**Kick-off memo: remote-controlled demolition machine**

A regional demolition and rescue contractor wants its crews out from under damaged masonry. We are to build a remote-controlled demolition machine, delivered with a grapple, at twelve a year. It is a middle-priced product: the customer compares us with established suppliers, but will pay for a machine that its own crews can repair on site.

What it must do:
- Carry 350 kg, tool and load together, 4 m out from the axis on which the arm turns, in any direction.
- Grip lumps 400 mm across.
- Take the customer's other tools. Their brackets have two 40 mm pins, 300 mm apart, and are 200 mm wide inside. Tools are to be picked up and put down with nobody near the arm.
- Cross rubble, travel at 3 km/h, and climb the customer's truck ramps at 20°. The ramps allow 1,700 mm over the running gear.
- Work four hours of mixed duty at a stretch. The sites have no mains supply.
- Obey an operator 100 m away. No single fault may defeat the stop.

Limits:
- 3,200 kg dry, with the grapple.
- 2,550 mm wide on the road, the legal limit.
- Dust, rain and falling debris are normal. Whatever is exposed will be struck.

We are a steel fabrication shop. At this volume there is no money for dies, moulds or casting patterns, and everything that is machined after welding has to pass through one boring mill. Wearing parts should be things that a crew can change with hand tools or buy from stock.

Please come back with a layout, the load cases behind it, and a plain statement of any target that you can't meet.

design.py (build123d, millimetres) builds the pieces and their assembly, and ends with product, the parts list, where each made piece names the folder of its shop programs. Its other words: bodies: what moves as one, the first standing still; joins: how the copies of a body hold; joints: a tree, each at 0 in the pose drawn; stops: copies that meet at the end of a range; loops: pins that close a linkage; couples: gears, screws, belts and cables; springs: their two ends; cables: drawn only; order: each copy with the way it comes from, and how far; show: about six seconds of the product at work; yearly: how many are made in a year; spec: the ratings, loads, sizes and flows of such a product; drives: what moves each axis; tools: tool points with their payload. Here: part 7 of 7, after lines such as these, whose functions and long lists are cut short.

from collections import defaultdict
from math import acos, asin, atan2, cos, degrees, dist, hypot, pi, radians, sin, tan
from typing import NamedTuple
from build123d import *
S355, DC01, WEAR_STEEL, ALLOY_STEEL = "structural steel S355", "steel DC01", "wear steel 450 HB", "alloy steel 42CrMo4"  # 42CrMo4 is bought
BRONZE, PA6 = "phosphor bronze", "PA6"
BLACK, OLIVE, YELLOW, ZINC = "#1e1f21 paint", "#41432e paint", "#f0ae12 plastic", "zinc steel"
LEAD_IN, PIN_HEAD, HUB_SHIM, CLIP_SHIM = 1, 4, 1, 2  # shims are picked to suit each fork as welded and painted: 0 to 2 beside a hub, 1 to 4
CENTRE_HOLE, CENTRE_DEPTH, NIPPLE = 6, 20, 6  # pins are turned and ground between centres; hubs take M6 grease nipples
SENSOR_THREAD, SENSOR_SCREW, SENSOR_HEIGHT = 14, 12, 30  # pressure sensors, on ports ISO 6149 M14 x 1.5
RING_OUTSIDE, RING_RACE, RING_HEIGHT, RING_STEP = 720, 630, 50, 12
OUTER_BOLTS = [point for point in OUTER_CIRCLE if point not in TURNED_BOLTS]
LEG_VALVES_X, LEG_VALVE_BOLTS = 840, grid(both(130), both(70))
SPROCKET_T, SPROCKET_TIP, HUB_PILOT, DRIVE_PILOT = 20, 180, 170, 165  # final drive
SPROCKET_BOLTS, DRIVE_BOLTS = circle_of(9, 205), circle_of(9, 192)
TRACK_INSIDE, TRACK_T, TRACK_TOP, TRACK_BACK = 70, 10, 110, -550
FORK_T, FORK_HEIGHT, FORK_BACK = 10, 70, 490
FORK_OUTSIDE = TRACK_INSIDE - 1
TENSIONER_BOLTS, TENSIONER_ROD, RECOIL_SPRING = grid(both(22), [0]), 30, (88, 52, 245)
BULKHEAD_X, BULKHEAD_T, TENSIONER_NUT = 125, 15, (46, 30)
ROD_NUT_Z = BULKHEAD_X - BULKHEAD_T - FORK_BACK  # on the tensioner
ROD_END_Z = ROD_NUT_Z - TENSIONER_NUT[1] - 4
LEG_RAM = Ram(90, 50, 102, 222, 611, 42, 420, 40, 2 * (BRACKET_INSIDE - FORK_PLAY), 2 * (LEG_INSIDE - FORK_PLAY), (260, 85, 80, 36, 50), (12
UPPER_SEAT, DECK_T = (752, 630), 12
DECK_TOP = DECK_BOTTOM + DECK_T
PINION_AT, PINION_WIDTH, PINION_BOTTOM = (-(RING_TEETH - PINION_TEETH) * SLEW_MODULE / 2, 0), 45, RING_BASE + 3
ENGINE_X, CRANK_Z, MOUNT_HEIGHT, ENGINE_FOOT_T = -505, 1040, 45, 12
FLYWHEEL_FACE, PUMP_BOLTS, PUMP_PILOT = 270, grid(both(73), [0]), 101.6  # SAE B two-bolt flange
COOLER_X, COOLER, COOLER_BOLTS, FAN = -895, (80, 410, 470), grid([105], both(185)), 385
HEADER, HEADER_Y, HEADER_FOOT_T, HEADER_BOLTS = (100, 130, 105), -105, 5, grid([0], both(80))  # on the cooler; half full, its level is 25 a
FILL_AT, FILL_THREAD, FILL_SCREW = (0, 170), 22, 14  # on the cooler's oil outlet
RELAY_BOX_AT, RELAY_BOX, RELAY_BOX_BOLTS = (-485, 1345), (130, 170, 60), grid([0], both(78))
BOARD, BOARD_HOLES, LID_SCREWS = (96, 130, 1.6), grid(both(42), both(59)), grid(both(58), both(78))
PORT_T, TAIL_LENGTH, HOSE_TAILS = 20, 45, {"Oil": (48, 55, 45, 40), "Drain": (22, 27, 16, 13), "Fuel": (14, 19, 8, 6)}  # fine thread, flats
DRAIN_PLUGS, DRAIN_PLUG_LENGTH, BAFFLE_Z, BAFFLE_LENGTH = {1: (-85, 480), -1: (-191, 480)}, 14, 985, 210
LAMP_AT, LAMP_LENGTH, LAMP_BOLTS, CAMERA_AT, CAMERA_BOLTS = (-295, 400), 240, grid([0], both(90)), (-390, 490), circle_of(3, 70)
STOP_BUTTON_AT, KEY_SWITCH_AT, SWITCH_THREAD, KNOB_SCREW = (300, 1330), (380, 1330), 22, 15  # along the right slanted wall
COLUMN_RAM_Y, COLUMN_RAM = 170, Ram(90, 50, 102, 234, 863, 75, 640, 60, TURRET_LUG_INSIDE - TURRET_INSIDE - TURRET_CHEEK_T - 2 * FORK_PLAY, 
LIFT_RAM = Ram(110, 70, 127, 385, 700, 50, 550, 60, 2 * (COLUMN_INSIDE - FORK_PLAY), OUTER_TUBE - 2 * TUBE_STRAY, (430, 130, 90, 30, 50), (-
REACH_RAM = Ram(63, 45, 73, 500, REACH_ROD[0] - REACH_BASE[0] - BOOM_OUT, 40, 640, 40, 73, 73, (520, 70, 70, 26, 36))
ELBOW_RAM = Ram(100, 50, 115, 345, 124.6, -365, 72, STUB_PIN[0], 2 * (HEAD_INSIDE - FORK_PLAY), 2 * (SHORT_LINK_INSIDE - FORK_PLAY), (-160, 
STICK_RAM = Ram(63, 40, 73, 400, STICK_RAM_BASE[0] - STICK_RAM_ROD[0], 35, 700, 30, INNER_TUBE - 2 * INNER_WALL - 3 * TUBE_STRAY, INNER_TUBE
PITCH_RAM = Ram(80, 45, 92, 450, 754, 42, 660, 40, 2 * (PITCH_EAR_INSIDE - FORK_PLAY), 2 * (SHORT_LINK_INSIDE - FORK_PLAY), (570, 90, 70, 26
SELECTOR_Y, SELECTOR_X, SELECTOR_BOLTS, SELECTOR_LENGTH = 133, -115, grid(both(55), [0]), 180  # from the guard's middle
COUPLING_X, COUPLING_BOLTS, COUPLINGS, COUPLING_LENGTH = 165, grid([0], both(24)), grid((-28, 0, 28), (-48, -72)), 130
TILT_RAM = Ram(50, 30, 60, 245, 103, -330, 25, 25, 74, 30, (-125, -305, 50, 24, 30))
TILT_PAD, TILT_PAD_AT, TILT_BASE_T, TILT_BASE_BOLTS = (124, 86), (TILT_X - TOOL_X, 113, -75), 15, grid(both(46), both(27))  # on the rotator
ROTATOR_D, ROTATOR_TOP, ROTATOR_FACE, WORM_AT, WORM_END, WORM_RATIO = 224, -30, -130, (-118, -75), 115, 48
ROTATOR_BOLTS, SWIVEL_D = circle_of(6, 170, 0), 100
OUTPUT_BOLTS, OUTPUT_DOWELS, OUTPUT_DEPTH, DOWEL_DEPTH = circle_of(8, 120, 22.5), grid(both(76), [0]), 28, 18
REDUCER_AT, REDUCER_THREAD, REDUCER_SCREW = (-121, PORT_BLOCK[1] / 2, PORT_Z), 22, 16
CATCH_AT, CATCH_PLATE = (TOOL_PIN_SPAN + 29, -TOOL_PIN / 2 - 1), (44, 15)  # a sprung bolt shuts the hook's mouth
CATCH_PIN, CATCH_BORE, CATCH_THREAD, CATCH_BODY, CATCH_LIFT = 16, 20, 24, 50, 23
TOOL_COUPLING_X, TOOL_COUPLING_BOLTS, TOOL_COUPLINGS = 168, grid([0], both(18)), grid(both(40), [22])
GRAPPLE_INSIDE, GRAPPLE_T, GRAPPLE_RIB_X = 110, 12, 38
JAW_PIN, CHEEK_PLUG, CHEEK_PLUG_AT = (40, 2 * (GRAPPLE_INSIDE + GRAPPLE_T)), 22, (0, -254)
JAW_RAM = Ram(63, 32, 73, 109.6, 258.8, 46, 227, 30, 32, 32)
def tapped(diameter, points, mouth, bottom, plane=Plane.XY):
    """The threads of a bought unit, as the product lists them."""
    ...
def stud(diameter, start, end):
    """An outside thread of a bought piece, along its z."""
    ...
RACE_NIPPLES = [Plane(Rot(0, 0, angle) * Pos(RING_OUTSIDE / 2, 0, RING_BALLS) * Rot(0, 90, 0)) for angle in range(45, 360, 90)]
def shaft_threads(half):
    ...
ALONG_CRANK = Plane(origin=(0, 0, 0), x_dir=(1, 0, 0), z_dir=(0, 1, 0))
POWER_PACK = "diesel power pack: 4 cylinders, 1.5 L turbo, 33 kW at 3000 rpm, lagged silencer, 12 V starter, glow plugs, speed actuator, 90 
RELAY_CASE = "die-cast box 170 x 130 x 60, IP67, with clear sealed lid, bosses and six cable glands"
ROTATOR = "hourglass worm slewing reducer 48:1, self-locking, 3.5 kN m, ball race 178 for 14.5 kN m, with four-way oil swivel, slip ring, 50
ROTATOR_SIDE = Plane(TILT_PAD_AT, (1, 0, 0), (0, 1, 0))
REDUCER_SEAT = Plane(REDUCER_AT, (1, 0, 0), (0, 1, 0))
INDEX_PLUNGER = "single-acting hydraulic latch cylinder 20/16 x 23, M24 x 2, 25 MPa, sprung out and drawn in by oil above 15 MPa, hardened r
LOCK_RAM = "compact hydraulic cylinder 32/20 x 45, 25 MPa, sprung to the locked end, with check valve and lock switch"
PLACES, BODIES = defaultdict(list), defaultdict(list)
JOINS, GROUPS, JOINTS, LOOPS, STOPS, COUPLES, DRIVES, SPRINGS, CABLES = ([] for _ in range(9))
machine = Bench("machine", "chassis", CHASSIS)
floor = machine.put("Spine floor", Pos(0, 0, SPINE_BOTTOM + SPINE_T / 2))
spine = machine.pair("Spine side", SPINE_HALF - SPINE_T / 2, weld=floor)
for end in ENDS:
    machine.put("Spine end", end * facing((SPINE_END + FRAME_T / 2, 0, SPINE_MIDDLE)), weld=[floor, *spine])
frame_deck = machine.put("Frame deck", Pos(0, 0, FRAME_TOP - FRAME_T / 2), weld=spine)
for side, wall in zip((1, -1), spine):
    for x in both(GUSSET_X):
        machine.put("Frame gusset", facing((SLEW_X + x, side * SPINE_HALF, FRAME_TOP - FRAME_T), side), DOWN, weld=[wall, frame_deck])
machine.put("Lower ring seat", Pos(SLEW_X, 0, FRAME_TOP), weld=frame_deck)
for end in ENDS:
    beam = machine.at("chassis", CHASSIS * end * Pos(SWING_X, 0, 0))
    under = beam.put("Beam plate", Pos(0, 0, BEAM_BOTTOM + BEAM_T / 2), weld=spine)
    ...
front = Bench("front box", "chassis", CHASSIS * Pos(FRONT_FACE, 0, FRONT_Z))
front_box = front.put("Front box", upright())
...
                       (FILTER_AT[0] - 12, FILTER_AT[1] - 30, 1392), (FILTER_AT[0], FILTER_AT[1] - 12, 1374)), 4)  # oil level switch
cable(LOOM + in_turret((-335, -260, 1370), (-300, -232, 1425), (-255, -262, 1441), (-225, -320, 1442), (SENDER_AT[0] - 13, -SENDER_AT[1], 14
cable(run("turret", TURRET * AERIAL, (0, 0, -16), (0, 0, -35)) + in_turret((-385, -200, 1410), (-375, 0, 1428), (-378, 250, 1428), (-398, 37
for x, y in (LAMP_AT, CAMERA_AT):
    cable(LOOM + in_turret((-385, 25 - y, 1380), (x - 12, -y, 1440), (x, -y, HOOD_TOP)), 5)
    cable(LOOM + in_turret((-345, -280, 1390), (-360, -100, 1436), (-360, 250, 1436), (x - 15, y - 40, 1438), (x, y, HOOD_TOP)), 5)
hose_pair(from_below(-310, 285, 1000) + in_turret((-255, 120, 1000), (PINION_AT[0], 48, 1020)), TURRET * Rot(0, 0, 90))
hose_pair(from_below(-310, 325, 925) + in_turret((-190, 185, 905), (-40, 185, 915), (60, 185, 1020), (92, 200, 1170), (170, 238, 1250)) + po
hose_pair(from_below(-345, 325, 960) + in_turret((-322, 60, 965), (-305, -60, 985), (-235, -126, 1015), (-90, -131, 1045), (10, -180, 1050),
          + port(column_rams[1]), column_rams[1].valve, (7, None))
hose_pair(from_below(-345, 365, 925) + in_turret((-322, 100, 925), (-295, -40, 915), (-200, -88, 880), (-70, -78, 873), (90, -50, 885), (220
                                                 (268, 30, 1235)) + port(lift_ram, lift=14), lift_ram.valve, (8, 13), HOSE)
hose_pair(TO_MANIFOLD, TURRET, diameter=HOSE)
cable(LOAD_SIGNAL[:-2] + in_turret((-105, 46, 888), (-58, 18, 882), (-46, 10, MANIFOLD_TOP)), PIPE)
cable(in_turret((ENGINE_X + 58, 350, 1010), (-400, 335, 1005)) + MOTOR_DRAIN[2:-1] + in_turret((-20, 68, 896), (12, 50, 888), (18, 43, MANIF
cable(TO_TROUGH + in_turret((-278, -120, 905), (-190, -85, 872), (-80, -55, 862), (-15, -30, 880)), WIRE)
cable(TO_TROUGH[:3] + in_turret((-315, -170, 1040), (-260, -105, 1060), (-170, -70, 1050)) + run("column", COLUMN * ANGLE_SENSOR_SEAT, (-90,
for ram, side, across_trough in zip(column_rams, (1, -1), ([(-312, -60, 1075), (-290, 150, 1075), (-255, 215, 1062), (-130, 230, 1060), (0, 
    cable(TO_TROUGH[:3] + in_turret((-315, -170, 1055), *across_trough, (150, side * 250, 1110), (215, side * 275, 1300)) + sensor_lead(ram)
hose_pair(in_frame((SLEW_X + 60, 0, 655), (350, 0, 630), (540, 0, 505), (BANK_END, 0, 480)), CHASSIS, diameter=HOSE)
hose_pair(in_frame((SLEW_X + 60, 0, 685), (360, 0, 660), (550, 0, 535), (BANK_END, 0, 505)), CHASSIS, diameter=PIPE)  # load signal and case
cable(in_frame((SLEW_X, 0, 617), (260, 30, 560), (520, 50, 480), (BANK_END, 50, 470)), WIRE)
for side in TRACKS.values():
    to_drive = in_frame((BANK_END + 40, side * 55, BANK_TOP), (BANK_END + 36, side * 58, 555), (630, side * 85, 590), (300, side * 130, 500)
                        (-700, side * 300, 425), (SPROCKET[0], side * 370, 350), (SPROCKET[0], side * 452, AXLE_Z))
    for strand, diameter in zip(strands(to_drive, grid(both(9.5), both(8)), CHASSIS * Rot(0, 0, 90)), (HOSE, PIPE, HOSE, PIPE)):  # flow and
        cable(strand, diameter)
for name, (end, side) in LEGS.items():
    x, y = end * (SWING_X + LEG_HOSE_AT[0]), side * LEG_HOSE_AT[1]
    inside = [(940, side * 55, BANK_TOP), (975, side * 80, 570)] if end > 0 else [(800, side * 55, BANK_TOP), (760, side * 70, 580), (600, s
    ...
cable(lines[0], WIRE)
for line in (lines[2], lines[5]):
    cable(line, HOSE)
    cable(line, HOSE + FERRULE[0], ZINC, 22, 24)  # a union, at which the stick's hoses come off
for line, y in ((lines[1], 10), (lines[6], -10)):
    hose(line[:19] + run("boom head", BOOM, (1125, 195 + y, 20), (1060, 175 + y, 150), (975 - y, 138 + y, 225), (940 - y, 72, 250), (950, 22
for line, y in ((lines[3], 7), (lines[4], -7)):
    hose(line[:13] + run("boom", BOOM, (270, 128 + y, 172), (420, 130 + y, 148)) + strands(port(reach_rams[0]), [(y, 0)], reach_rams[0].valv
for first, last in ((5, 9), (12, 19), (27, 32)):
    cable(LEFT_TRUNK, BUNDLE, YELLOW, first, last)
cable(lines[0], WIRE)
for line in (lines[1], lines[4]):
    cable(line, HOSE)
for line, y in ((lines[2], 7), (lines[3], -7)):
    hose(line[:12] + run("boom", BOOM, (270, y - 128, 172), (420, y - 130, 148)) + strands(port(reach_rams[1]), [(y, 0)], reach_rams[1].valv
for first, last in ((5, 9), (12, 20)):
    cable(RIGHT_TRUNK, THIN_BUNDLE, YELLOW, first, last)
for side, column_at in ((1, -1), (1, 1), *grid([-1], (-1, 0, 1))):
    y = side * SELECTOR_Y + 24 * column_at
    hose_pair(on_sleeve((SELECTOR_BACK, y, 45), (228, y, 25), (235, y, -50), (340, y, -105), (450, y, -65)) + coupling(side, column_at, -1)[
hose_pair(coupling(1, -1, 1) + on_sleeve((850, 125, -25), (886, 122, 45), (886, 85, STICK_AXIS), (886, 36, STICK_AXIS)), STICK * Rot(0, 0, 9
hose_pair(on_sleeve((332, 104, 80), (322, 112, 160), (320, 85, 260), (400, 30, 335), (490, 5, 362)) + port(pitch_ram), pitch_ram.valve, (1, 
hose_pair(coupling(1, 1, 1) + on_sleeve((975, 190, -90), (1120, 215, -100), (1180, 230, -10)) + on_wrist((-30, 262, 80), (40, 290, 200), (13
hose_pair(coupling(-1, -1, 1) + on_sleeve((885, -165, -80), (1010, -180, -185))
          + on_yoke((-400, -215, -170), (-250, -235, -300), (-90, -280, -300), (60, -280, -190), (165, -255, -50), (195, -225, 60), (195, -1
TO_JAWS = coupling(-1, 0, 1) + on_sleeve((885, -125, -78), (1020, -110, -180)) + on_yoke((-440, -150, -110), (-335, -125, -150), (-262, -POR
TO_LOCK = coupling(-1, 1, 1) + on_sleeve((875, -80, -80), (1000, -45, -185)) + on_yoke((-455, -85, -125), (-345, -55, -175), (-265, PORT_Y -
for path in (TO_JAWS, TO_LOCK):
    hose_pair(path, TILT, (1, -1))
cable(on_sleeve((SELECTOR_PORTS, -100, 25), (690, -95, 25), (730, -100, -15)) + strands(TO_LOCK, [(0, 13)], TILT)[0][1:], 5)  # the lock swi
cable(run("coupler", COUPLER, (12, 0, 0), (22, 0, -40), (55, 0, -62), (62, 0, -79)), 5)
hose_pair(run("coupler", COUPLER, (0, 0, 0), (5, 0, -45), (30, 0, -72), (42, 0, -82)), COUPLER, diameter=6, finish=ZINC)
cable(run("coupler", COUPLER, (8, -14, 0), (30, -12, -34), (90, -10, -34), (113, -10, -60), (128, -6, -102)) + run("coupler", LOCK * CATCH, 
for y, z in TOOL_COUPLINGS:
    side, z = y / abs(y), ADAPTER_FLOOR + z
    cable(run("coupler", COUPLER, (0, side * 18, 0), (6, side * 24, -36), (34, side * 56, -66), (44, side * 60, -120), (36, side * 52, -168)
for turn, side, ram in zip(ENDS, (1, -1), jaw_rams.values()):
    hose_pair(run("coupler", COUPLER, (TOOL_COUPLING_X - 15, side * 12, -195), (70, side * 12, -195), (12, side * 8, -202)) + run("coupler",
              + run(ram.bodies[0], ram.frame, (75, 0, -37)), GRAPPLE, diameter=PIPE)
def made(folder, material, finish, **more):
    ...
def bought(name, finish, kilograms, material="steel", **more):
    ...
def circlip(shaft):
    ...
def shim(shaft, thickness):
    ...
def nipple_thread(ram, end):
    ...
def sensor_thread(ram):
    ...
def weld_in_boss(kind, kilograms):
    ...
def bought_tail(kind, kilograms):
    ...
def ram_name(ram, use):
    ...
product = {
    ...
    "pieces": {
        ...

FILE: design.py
        "Slew ring outer race": bought("slewing ring bearing 720, four-point, 86 inner teeth of module 6, with lip seals", BLACK, 32,
                                       threads=sum((tapped(NIPPLE, [(0, 0)], 0, -10, plane) for plane in RACE_NIPPLES), tapped(16, OUTER_BOLTS, RING_STEP + RING_HEIGHT, RING_STEP))),
        "Manifold spindle": bought("rotary oil manifold, 4 ways, 25 MPa, with 8-way slip ring", "steel", 11),
        "Manifold barrel": bought("rotary oil manifold, 4 ways, 25 MPa, with 8-way slip ring", OLIVE, 8),
        "Leg valve bank": bought("load-sensing proportional valve bank, 6 sections, 12 V CAN, for legs and tracks, with signal port, two-speed solenoid and tilt sensor", "steel", 19, threads=tapped(10, LEG_VALVE_BOLTS, 0, 20)),
        "Outer track plate": made("outer_track_plate", S355, BLACK),
        "Inner track plate": made("inner_track_plate", S355, BLACK),
        "Drive rib": made("drive_rib", S355, BLACK),
        "Track top plate": made("track_top_plate", S355, BLACK),
        "Spring bulkhead": made("spring_bulkhead", S355, BLACK),
        "Grease cover": made("grease_cover", S355, BLACK),
        "Idler fork": made("idler_fork", S355, BLACK),
        "Slot bush": made("slot_bush", S355, ZINC),
        "Tensioner": bought("track tensioner: grease cylinder with valve and spring rod", "steel", 6, threads=tapped(10, TENSIONER_BOLTS, 0, -20) + stud(TENSIONER_ROD, ROD_END_Z, ROD_NUT_Z + 2)),
        "Tensioner nut": bought("all-metal lock nut ISO 7042 M30 x 2", ZINC, 0.25, threads=tapped(TENSIONER_ROD, [(0, 0)], 0, TENSIONER_NUT[1])),
        "Recoil spring": bought("compression spring 88 x 18 wire, 280 free, 9 coils", BLACK, 3.9, "spring steel"),
        "Idler": bought("track idler 316 with sealed bearings", BLACK, 13),
        "Idler shaft": bought("track idler 316 with sealed bearings", "steel", 1.2, threads=shaft_threads(FORK_OUTSIDE - FORK_T)),
        "Roller": bought("track roller 120 with sealed bearings", BLACK, 4.2),
        "Roller shaft": bought("track roller 120 with sealed bearings", "steel", 1.3, threads=shaft_threads(TRACK_INSIDE)),
        "Drive motor": bought("final drive: two-speed piston motor 12/22 cm3, planetary gearbox 45:1, spring brake", BLACK, 17, threads=tapped(12, DRIVE_BOLTS, -TRACK_INSIDE, 24 - TRACK_INSIDE)),
        "Drive hub": bought("final drive: two-speed piston motor 12/22 cm3, planetary gearbox 45:1, spring brake", BLACK, 18, threads=tapped(12, SPROCKET_BOLTS, -SPROCKET_T / 2, -34)),
        "Sprocket": made("sprocket", WEAR_STEEL, BLACK),
        "Track belt": bought("rubber track belt 250 x 52.5 x 76, steel cords and cores", "black rubber", 75, "rubber NR"),
        "Upper ear": made("upper_ear", S355, BLACK),
        "Lower ear": made("lower_ear", S355, BLACK),
        "Bracket back": made("bracket_back", S355, BLACK),
        "Bracket cheek": made("bracket_cheek", S355, BLACK),
        "Leg hub": made("leg_hub", S355, BLACK),
        "Right leg half": made("right_leg_half", S355, BLACK),
        "Left leg half": made("left_leg_half", S355, BLACK),
        "Leg belly": made("leg_belly", S355, BLACK),
        "Root doubler": made("root_doubler", S355, BLACK),
        "Knee doubler": made("knee_doubler", S355, BLACK),
        "Leg boss": made("leg_boss", S355, BLACK),
        "Knee flange": made("knee_flange", S355, BLACK),
        "Shin flange": made("shin_flange", S355, BLACK),
        "Shin tube": made("shin_tube", S355, BLACK),
        "Shin cap": made("shin_cap", S355, BLACK),
        "Shin gusset": made("shin_gusset", S355, BLACK),
        "Foot pad": made("foot_pad", S355, BLACK),
        "Foot lug": made("foot_lug", S355, BLACK),
        "Foot web": made("foot_web", S355, BLACK),
        "Swing pin": made("swing_pin", ALLOY_STEEL, ZINC),
        "Bracket pin": made("bracket_pin", ALLOY_STEEL, ZINC),
        "Leg pin": made("leg_pin", ALLOY_STEEL, ZINC),
        "Foot pin": made("foot_pin", ALLOY_STEEL, ZINC),
        "Swing lock pin": made("swing_lock_pin", ALLOY_STEEL, ZINC),
        "Lock pin handle": {"bought": "ISO2338 10x80"},
        "Leg barrel": bought(ram_name(LEG_RAM, "with two pilot check valves"), OLIVE, 9, threads=nipple_thread(LEG_RAM, 0)),
        "Leg rod": bought(ram_name(LEG_RAM, "with two pilot check valves"), "chrome", 11),
        "Leg valve": bought(ram_name(LEG_RAM, "with two pilot check valves"), ZINC, 1.2, threads=sensor_thread(LEG_RAM)),
        "Pressure sensor": bought("pressure sensor 0 to 40 MPa, 12 V CAN, IP67, M14 x 1.5, with plug lead", "steel", 0.06, threads=stud(SENSOR_THREAD, 0, -SENSOR_SCREW)),
        "Upper ring seat": made("upper_ring_seat", S355, BLACK),
        "Turret deck": made("turret_deck", S355, BLACK),
        "Service plug": bought("rubber blind grommet, hole 50, grip 12", "black rubber", 0.02, "rubber NBR"),
        "Manifold seal": bought("rubber-cased shaft seal DIN 3760 A 120 x 140 x 10", "black rubber", 0.06, "rubber NBR"),
        "Deck rib": made("deck_rib", S355, BLACK),
        "Turret cheek": made("turret_cheek", S355, BLACK),
        "Turret lug": made("turret_lug", S355, BLACK),
        "Turret rib": made("turret_rib", S355, BLACK),
        "Equipment wall": made("equipment_wall", S355, BLACK),
        "Hood tab": made("hood_tab", S355, BLACK),
        "Torque fork": made("torque_fork", S355, ZINC),
        "Slew motor": bought("orbital hydraulic motor 400 cm3 with splined shaft, spring brake and crossover relief valves", OLIVE, 26),
        "Slew motor shaft": bought("orbital hydraulic motor 400 cm3 with splined shaft, spring brake and crossover relief valves", "steel", 2, threads=tapped(12, [(0, 0)], PINION_BOTTOM + 1 - DECK_TOP, PINION_BOTTOM + 31 - DECK_TOP)),
        "Slew pinion": made("slew_pinion", ALLOY_STEEL, "steel"),
        "Pinion washer": made("pinion_washer", S355, ZINC),
        "Engine mount": bought("rubber engine mount 60 x 45, M10 stud and M10 socket", "black rubber", 0.3, threads=[*tapped(10, [(0, 0)], MOUNT_HEIGHT, MOUNT_HEIGHT - 16), *stud(10, 0, -DECK_T)]),
        "Engine": bought(POWER_PACK, "#3c4f66 paint", 128, "cast iron", threads=tapped(12, PUMP_BOLTS, FLYWHEEL_FACE, FLYWHEEL_FACE - 25, ALONG_CRANK)),
        "Silencer": bought(POWER_PACK, "steel", 6),
        "Air cleaner": bought(POWER_PACK, "black plastic", 2, "PP"),
        "Pump": bought("axial piston pump 28 cm3, load sensing, 84 L/min, set to 20 MPa, SAE B, with suction elbow and pressure sensor", BLACK, 16, "cast iron"),
        "Cooler": bought("combined water and oil cooler with sponge seal frame and brushless fan 385, 12 V 500 W, with finger guard and speed input", "aluminium", 19, "aluminium",
                         threads=tapped(6, [(x, HEADER_Y + y) for x, y in HEADER_BOLTS], COOLER[2], COOLER[2] - 14) + tapped(FILL_THREAD, [FILL_AT], COOLER[2], COOLER[2] - FILL_SCREW - 3)),
        "Header tank": bought("coolant header tank 1.2 L, translucent, with 1 bar pressure cap, two bleed spigots and a feed spigot", "white plastic", 0.3, "PP"),
        "Fill coupling": bought("flat-face quick coupling ISO 16028, size 10, male half with dust cap, M22 x 1.5", ZINC, 0.15, threads=stud(FILL_THREAD, 0, -FILL_SCREW)),
        "Arm valve bank": bought("load-sensing proportional valve bank, 7 sections, 12 V CAN, with signal shuttle, dump valve and pressure filter", "steel", 27),
        "Controller": bought("mobile machine controller, 12 V, IP67, 2 CAN, 16 inputs, 16 outputs, with load-moment limiter", "aluminium", 1.2, "aluminium"),
        "Receiver": bought("radio remote receiver, 12 V, CAN, two stop contacts, 150 m, with beeper and aerial socket", "yellow plastic", 0.8, "PA6-GF30"),
        "Fuse box": bought("power distribution box 12 V, IP66, with 300 A battery isolator, fuses, earth bar, and start and glow relays", "black plastic", 1.2, "PA6-GF30"),
        "Relay box": bought(RELAY_CASE, "aluminium", 0.6, "aluminium", threads=tapped(3, BOARD_HOLES, 14, 5) + tapped(4, LID_SCREWS, RELAY_BOX[2], RELAY_BOX[2] - 14)),
        "Relay box lid": bought("lid of " + RELAY_CASE, "clear", 0.08, "PC"),
        "Relay board": made("relay_board", "FR4", "green"),
        "Battery": bought("AGM starter battery 12 V 55 Ah, 470 A, JIS B24", "black plastic", 14, "PP"),
        "Battery stop": made("battery_stop", S355, BLACK),
        "Battery strap": made("battery_strap", S355, ZINC),
        "Oil tank shell": made("oil_tank_shell", S355, BLACK),
        "Oil tank end": made("oil_tank_end", S355, BLACK),
        "Oil tank gauge end": made("oil_tank_gauge_end", S355, BLACK),
        "Oil tank floor": made("oil_tank_floor", S355, BLACK),
        "Tank baffle": made("tank_baffle", S355, BLACK),
        "Fuel tank shell": made("fuel_tank_shell", S355, BLACK),
        "Fuel tank end": made("fuel_tank_end", S355, BLACK),
        "Fuel tank floor": made("fuel_tank_floor", S355, BLACK),
        "Tank foot": made("tank_foot", S355, BLACK),
        "Filter pad": made("filter_pad", S355, BLACK),
        "Filler pad": made("filler_pad", S355, BLACK),
        "Return filter": bought("tank-top return filter 10 um, 100 L/min, with O-ring, breather, filler and level switch", "aluminium", 1.4, "aluminium"),
        "Fuel filler": bought("filler-breather with bayonet cap, strainer and gasket, six M5 on 73", ZINC, 0.25),
        "Oil port": weld_in_boss("Oil", 0.5),
        "Drain port": weld_in_boss("Drain", 0.3),
        "Fuel port": weld_in_boss("Fuel", 0.23),
        "Oil hose tail": bought_tail("Oil", 0.45),
        "Drain hose tail": bought_tail("Drain", 0.1),
        "Fuel hose tail": bought_tail("Fuel", 0.05),
        "Drain plug": bought("magnetic drain plug M22 x 1.5, with bonded seal", ZINC, 0.08, threads=stud(HOSE_TAILS["Drain"][0], 0, -DRAIN_PLUG_LENGTH)),
        "Sight glass": bought("oil sight glass M22 x 1.5, with bonded seal", "aluminium", 0.02, "aluminium", threads=stud(HOSE_TAILS["Drain"][0], 0, -DRAIN_PLUG_LENGTH)),

        "Fuel sender": bought("capacitive fuel level sender 540 long, 12 V, M22 x 1.5, with bonded seal and plug lead", "aluminium", 0.25, "aluminium", threads=stud(HOSE_TAILS["Drain"][0], 0, -DRAIN_PLUG_LENGTH)),
        "Left hood shell": made("left_hood_shell", DC01, BLACK),
        "Left hood side": made("left_hood_side", DC01, BLACK),
        "Hatch": made("hatch", DC01, BLACK),
        "Clinch nut": {"bought": "CLINCH M6"},
        "Left hood inner wall": made("left_hood_inner_wall", DC01, BLACK),
        "Right hood shell": made("right_hood_shell", DC01, BLACK),
        "Right hood side": made("right_hood_side", DC01, BLACK),
        "Right hood inner wall": made("right_hood_inner_wall", DC01, BLACK),
        "Engine cover wall": made("engine_cover_wall", DC01, BLACK),
        "Engine cover top": made("engine_cover_top", DC01, BLACK),
        "Window edging": bought("rubber edge guard for 2 mm sheet, cut to length", "black rubber", 0.05, "rubber EPDM"),
        "Star knob": bought("star knob screw DIN 6336, 40 across, M8 x 15", "black plastic", 0.025, "PA6-GF30", threads=stud(8, 0, -KNOB_SCREW)),
        "Return grommet": bought("rubber grommet, hole 44, grip 6", "black rubber", 0.02, "rubber NBR"),
        "Stop button": bought("emergency stop button 22 mm, two NC contacts, 12 V 6 A, IP67", "red plastic", 0.08, "PA6", threads=stud(SWITCH_THREAD, 0, -16)),
        "Key switch": bought("key switch 22 mm, off - on - start, 12 V 5 A, IP66", "black plastic", 0.09, "PA6", threads=stud(SWITCH_THREAD, 0, -16)),
        "Panel nut": bought("panel nut M22 x 1.5", "black plastic", 0.004, "PA6", threads=tapped(SWITCH_THREAD, [(0, 0)], 0, 10)),
        "Switch tab": made("switch_tab", S355, BLACK),
        "Lid switch": bought("guard switch M22 x 1.5, plunger with overtravel, two contacts, 12 V 6 A, IP67", "black plastic", 0.08, "PA6", threads=stud(SWITCH_THREAD, 0, -16)),
        "Aerial": bought("radio aerial 868 MHz, IP67, M22 x 1.5 through-panel foot with gasket, with coaxial lead", "black plastic", 0.12, "PA6", threads=stud(SWITCH_THREAD, 0, -16)),
        "Lamp bar": bought("LED lamp bar 12 V 18 W, IP67, with plug lead", BLACK, 0.9, "aluminium", threads=tapped(8, LAMP_BOLTS, 0, 14)),
        "Lamp lens": bought("LED lamp bar 12 V 18 W, IP67, with plug lead", "white plastic", 0.05, "PC"),
        "Lamp connector": bought("LED lamp bar 12 V 18 W, IP67, with plug lead", "aluminium", 0.08, "aluminium"),
        "Camera base": bought("pan-tilt camera 12 V 12 W with video radio, IP66, with plug lead", BLACK, 2.2, "aluminium", threads=tapped(6, CAMERA_BOLTS, 0, 14)),
        "Camera head": bought("pan-tilt camera 12 V 12 W with video radio, IP66, with plug lead", "#9a9da0 paint", 0.8, "aluminium"),
        "Column side": made("column_side", S355, BLACK),
        "Column back": made("column_back", S355, BLACK),
        "Angle sensor": bought("inclination sensor, 12 V CAN, IP67, with plug lead", "aluminium", 0.15, "aluminium"),
        "Column front": made("column_front", S355, BLACK),
        "Column hub": made("column_hub", S355, BLACK),
        "Shoulder boss": made("shoulder_boss", S355, BLACK),
        "Outer boom tube": made("outer_boom_tube", S355, BLACK),
        "Inner boom tube": made("inner_boom_tube", S355, BLACK),
        "Mouth collar": made("mouth_collar", S355, BLACK),
        "Pad keeper": made("pad_keeper", S355, BLACK),
        "Mouth pad": made("mouth_pad", PA6, "white plastic"),
        "Tail pad": made("tail_pad", PA6, "white plastic"),
        "Boom cheek": made("boom_cheek", S355, BLACK),
        "Boom hub": made("boom_hub", S355, BLACK),
        "Head bulkhead": made("head_bulkhead", S355, BLACK),
        "Head cheek": made("head_cheek", S355, BLACK),
        "Trunnion doubler": made("trunnion_doubler", S355, BLACK),
        "Head belly": made("head_belly", S355, BLACK),
        "Shoulder hose guide": made("shoulder_hose_guide", S355, BLACK),
        "Elbow hose guide": made("elbow_hose_guide", S355, BLACK),
        "Eye liner": bought("rubber grommet, hole 100, grip 8", "black rubber", 0.05, "rubber NBR"),
        "Link hub": made("link_hub", S355, BLACK),
        "Elbow guide link": made("elbow_guide_link", S355, BLACK),
        "Wrist guide link": made("wrist_guide_link", S355, BLACK),
        "Elbow link": made("elbow_link", S355, BLACK),
        "Wrist link": made("wrist_link", S355, BLACK),
        "Link tie": made("link_tie", S355, BLACK),
        "Elbow link boss": made("elbow_link_boss", S355, BLACK),
        "Wrist link boss": made("wrist_link_boss", S355, BLACK),
        "Lever hub": made("lever_hub", S355, BLACK),
        "Link bush": made("link_bush", BRONZE, "bronze"),
        "Link bush 50": made("link_bush_50", BRONZE, "bronze"),
        "Inner stick tube": made("inner_stick_tube", S355, BLACK),
        "Outer stick tube": made("outer_stick_tube", S355, BLACK),
        "Stick cheek": made("stick_cheek", S355, BLACK),
        "Elbow hub": made("elbow_hub", S355, BLACK),
        "Nose cheek": made("nose_cheek", S355, BLACK),
        "Nose top": made("nose_top", S355, BLACK),
        "Nose belly": made("nose_belly", S355, BLACK),
        "Pitch ear": made("pitch_ear", S355, BLACK),
        "Selector guard": made("selector_guard", S355, BLACK),
        "Selector block": bought("proportional valve block, 3 pressure-compensated sections, one with a second enabling valve, 12 V CAN, 25 MPa", BLACK, 6, threads=tapped(8, SELECTOR_BOLTS, 0, 18)),
        "Coupling block": bought("block of six flat-face quick couplings, 25 MPa", ZINC, 1.6, threads=tapped(8, COUPLING_BOLTS, 0, -18)),
        "Column foot pin": made("column_foot_pin", ALLOY_STEEL, ZINC),
        "Column cylinder pin": made("column_cylinder_pin", ALLOY_STEEL, ZINC),
        "Shoulder pin": made("shoulder_pin", ALLOY_STEEL, ZINC),
        "Cross pin": bought("heavy spring pin ISO 8752 12 x 100", "blackened steel", 0.055, "spring steel"),
        "Lift base pin": made("lift_base_pin", ALLOY_STEEL, ZINC),
        "Lift rod pin": made("lift_rod_pin", ALLOY_STEEL, ZINC),
        "Reach pin": made("reach_pin", ALLOY_STEEL, ZINC),
        "Elbow pin": made("elbow_pin", ALLOY_STEEL, ZINC),
        "Stub pin": made("stub_pin", ALLOY_STEEL, ZINC),
        "Link pin": made("link_pin", ALLOY_STEEL, ZINC),
        "Knuckle pin": made("knuckle_pin", ALLOY_STEEL, ZINC),
        "Lever pin": made("lever_pin", ALLOY_STEEL, ZINC),
        "Stick base pin": made("stick_base_pin", ALLOY_STEEL, ZINC),
        "Stick rod pin": made("stick_rod_pin", ALLOY_STEEL, ZINC),
        "Pitch base pin": made("pitch_base_pin", ALLOY_STEEL, ZINC),
        "Column barrel": bought(ram_name(COLUMN_RAM, "with counterbalance valve"), OLIVE, 14, threads=nipple_thread(COLUMN_RAM, 0)),
        "Column rod": bought(ram_name(COLUMN_RAM, "with counterbalance valve"), "chrome", 13, threads=nipple_thread(COLUMN_RAM, 1)),
        "Column valve": bought(ram_name(COLUMN_RAM, "with counterbalance valve"), ZINC, 1, threads=sensor_thread(COLUMN_RAM)),
        "Lift barrel": bought(ram_name(LIFT_RAM, "with counterbalance valve"), OLIVE, 22, threads=nipple_thread(LIFT_RAM, 0)),
        "Lift rod": bought(ram_name(LIFT_RAM, "with counterbalance valve"), "chrome", 22, threads=nipple_thread(LIFT_RAM, 1)),
        "Lift valve": bought(ram_name(LIFT_RAM, "with counterbalance valve"), ZINC, 1),
        "Reach barrel": bought(ram_name(REACH_RAM, "with check valves"), OLIVE, 7),
        "Reach rod": bought(ram_name(REACH_RAM, "with check valves"), "chrome", 12),
        "Reach valve": bought(ram_name(REACH_RAM, "with check valves"), ZINC, 0.7),
        "Elbow barrel": bought(ram_name(ELBOW_RAM, "with bushed trunnion sockets and counterbalance valve"), OLIVE, 16),
        "Elbow rod": bought(ram_name(ELBOW_RAM, "with bushed trunnion sockets and counterbalance valve"), "chrome", 8, threads=nipple_thread(ELBOW_RAM, 1)),
        "Elbow valve": bought(ram_name(ELBOW_RAM, "with bushed trunnion sockets and counterbalance valve"), ZINC, 1),
        "Stick barrel": bought(ram_name(STICK_RAM, "with check valves"), OLIVE, 8),
        "Stick rod": bought(ram_name(STICK_RAM, "with check valves"), "chrome", 8),
        "Pitch barrel": bought(ram_name(PITCH_RAM, "with counterbalance valve"), OLIVE, 10.5, threads=nipple_thread(PITCH_RAM, 0)),
        "Pitch rod": bought(ram_name(PITCH_RAM, "with counterbalance valve"), "chrome", 10, threads=nipple_thread(PITCH_RAM, 1)),
        "Pitch valve": bought(ram_name(PITCH_RAM, "with counterbalance valve"), ZINC, 0.7),
        "Wrist side": made("wrist_side", S355, BLACK),
        "Wrist floor": made("wrist_floor", S355, BLACK),
        "Wrist wall": made("wrist_wall", S355, BLACK),
        "Wrist lug": made("wrist_lug", S355, BLACK),
        "Tilt block": made("tilt_block", S355, BLACK),
        "Trunnion bush": bought("wrapped bush ISO 3547, PTFE lined, 25 x 28 x 25, runs dry", "bronze", 0.02),
        "Tilt dowel": bought("hardened dowel pin ISO 8734 16 m6 x 32", "steel", 0.05),
        "Wrist pin": made("wrist_pin", ALLOY_STEEL, ZINC),
        "Spring clip": bought("R-clip, 4 mm wire, for a 40 mm pin", ZINC, 0.025, "spring steel", flexible=True),
        "Yoke plate": made("yoke_plate", S355, BLACK),
        "Yoke ear": made("yoke_ear", S355, BLACK),
        "Tilt base": made("tilt_base", S355, BLACK),
        "Tilt lug": made("tilt_lug", S355, BLACK),
        "Rotator housing": bought(ROTATOR, OLIVE, 19, "cast iron", threads=tapped(12, ROTATOR_BOLTS, ROTATOR_TOP, ROTATOR_TOP - 18) + tapped(12, TILT_BASE_BOLTS, 0, -22, ROTATOR_SIDE)
                                  + tapped(REDUCER_THREAD, [(0, 0)], 0, -REDUCER_SCREW - 3, REDUCER_SEAT)),
        "Rotator wheel": bought(ROTATOR, "steel", 13, threads=tapped(16, OUTPUT_BOLTS, ROTATOR_FACE, ROTATOR_FACE + OUTPUT_DEPTH)),
        "Rotator worm": bought(ROTATOR, "steel", 2.2),
        "Rotator valve": bought(ROTATOR, ZINC, 0.8),
        "Reducing valve": bought("pressure reducing cartridge with free return, M22 x 1.5, set to 10 MPa", ZINC, 0.15, threads=stud(REDUCER_THREAD, 0, -REDUCER_SCREW)),
        "Flange dowel": bought("hardened dowel pin ISO 8734 16 m6 x 32", "steel", 0.05),
        "Coupler top": made("coupler_top", S355, BLACK),
        "Coupler side": made("coupler_side", S355, BLACK),
        "Lock wall": made("lock_wall", S355, BLACK),
        "Lock guide": made("lock_guide", S355, BLACK),
        "Lock yoke": made("lock_yoke", S355, ZINC),
        "Plunger": made("plunger", ALLOY_STEEL, ZINC),
        "Plunger key": bought("heavy spring pin ISO 8752 4 x 26", "blackened steel", 0.002, "spring steel"),
        "Catch plate": made("catch_plate", S355, BLACK),
        "Index body": bought(INDEX_PLUNGER, ZINC, 0.22, threads=stud(CATCH_THREAD, 0, -CATCH_PLATE[1])),
        "Index pin": bought(INDEX_PLUNGER, "blackened steel", 0.07),
        "Lock barrel": bought(LOCK_RAM, "steel", 0.9, threads=tapped(10, [(0, 0)], 0, -14)),
        "Lock rod": bought(LOCK_RAM, "chrome", 0.3, threads=tapped(10, [(0, 0)], 0, 20)),
        "Adapter flange": made("adapter_flange", S355, BLACK),
        "Adapter side": made("adapter_side", S355, BLACK),
        "Tool coupling": bought("tee block with two flat-face quick couplings ISO 16028, size 10, 25 MPa", ZINC, 1.3, threads=tapped(8, TOOL_COUPLING_BOLTS, 0, 16)),
        "Tool pin": made("tool_pin", ALLOY_STEEL, BLACK),
        "Grapple flange": made("grapple_flange", S355, BLACK),
        "Grapple cheek": made("grapple_cheek", S355, BLACK),
        "Cheek plug": bought("screw plug DIN 908 M22 x 1.5, brass", "brass", 0.05, "brass", threads=stud(CHEEK_PLUG, 0, -GRAPPLE_T)),
        "Grapple rib": made("grapple_rib", S355, BLACK),
        "Grapple bar": made("grapple_bar", S355, BLACK),
        "Jaw side": made("jaw_side", S355, BLACK),
        "Jaw back": made("jaw_back", S355, BLACK),
        "Second jaw back": made("second_jaw_back", S355, BLACK),
        "Jaw lug": made("jaw_lug", S355, BLACK),
        "Jaw lip": made("jaw_lip", S355, BLACK),
        "Jaw face": made("jaw_face", WEAR_STEEL, BLACK),
        "Face bar": made("face_bar", S355, BLACK),
        "Jaw hub": made("jaw_hub", S355, BLACK),
        "Tine": made("tine", WEAR_STEEL, BLACK),
        "Timing sector": made("timing_sector", WEAR_STEEL, BLACK),
        "Sector guard": made("sector_guard", S355, BLACK),
        "Tilt rod pin": made("tilt_rod_pin", ALLOY_STEEL, ZINC),
        "Jaw pin": made("jaw_pin", ALLOY_STEEL, ZINC),
        "Jaw cylinder pin": made("jaw_cylinder_pin", ALLOY_STEEL, ZINC),
        "Jaw rod pin": made("jaw_rod_pin", ALLOY_STEEL, ZINC),
        "Tilt barrel": bought(ram_name(TILT_RAM, "on trunnions, with check valves"), OLIVE, 4),
        "Tilt rod": bought(ram_name(TILT_RAM, "on trunnions, with check valves"), "chrome", 2),
        "Tilt valve": bought(ram_name(TILT_RAM, "on trunnions, with check valves"), ZINC, 0.4),
        "Jaw barrel": bought(ram_name(JAW_RAM, "with check valve"), OLIVE, 3),
        "Jaw rod": bought(ram_name(JAW_RAM, "with check valve"), "chrome", 2),
        "Bolt M6x12": {"bought": "ISO4017 M6x12"},
        "Bolt M6x16": {"bought": "ISO4017 M6x16"},
        "Bolt M8x12": {"bought": "ISO4017 M8x12"},
        "Bolt M8x16": {"bought": "ISO4017 M8x16"},
        "Bolt M10x20": {"bought": "ISO4017 M10x20"},
        "Bolt M10x25": {"bought": "ISO4017 M10x25"},
        "Bolt M12x25": {"bought": "ISO4017 M12x25"},
        "Bolt M12x30": {"bought": "ISO4017 M12x30"},
        "Bolt M12x40": {"bought": "ISO4017 M12x40"},
        "Washer M20": {"bought": "ISO7089 M20"},
        "Lock nut M20": {"bought": "ISO10511 M20x1.5"},
        "Bolt M16x35": {"bought": "ISO4017 M16x35"},
        "Bolt M16x45": {"bought": "ISO4017 M16x45"},
        "Button screw M6x8": {"bought": "ISO7380 M6x8"},
        "Button screw M6x10": {"bought": "ISO7380 M6x10"},
        "Button screw M8x12": {"bought": "ISO7380 M8x12"},
        "Button screw M8x16": {"bought": "ISO7380 M8x16"},
        "Button screw M10x16": {"bought": "ISO7380 M10x16"},
        "Button screw M10x30": {"bought": "ISO7380 M10x30"},
        "Sunk screw M6x16": {"bought": "ISO10642 M6x16"},
        "Cap screw M3x8": {"bought": "ISO4762 M3x8"},
        "Cap screw M4x12": {"bought": "ISO4762 M4x12"},
        "Cap screw M5x10": {"bought": "ISO4762 M5x10"},
        "Cap screw M6x12": {"bought": "ISO4762 M6x12"},
        "Cap screw M6x35": {"bought": "ISO4762 M6x35"},
        "Cap screw M6x55": {"bought": "ISO4762 M6x55"},
        "Cap screw M6x60": {"bought": "ISO4762 M6x60"},
        "Cap screw M6x70": {"bought": "ISO4762 M6x70"},
        "Cap screw M6x80": {"bought": "ISO4762 M6x80"},
        "Cap screw M8x20": {"bought": "ISO4762 M8x20"},
        "Cap screw M8x25": {"bought": "ISO4762 M8x25"},
        "Cap screw M8x100": {"bought": "ISO4762 M8x100"},
        "Cap screw M10x25": {"bought": "ISO4762 M10x25"},
        "Cap screw M10x30": {"bought": "ISO4762 M10x30"},
        "Cap screw M12x25": {"bought": "ISO4762 M12x25"},
        "Cap screw M12x30": {"bought": "ISO4762 M12x30"},
        "Cap screw M12x35": {"bought": "ISO4762 M12x35"},
        "Cap screw M12x40": {"bought": "ISO4762 M12x40"},
        "Cap screw M12x130": {"bought": "ISO4762 M12x130"},
        "Cap screw M16x40": {"bought": "ISO4762 M16x40"},
        "Cap screw M16x60": {"bought": "ISO4762 M16x60"},
        "Cap screw M16x70": {"bought": "ISO4762 M16x70"},
        "Circlip 25": circlip(25),
        "Circlip 30": circlip(30),
        "Circlip 40": circlip(40),
        "Circlip 50": circlip(50),
        "Shim 25": shim(25, CLIP_SHIM),
        "Shim 30": shim(30, CLIP_SHIM),
        "Shim 40": shim(40, CLIP_SHIM),
        "Shim 50": shim(50, CLIP_SHIM),
        "Hub shim 30": shim(30, HUB_SHIM),
        "Hub shim 40": shim(40, HUB_SHIM),
        "Hub shim 50": shim(50, HUB_SHIM),
        "Hub shim 60": shim(60, HUB_SHIM),
    },

    "bodies": BODIES,
    "joins": JOINS,
    "joints": JOINTS,
    "loops": LOOPS,
    "stops": STOPS,
    "couples": COUPLES,
    "drives": DRIVES,
    "springs": SPRINGS,
    "cables": CABLES,
    "order": GROUPS + machine.steps,
    "tools": TOOLS,
    "show": SHOW,
    "spec": SPEC,
}
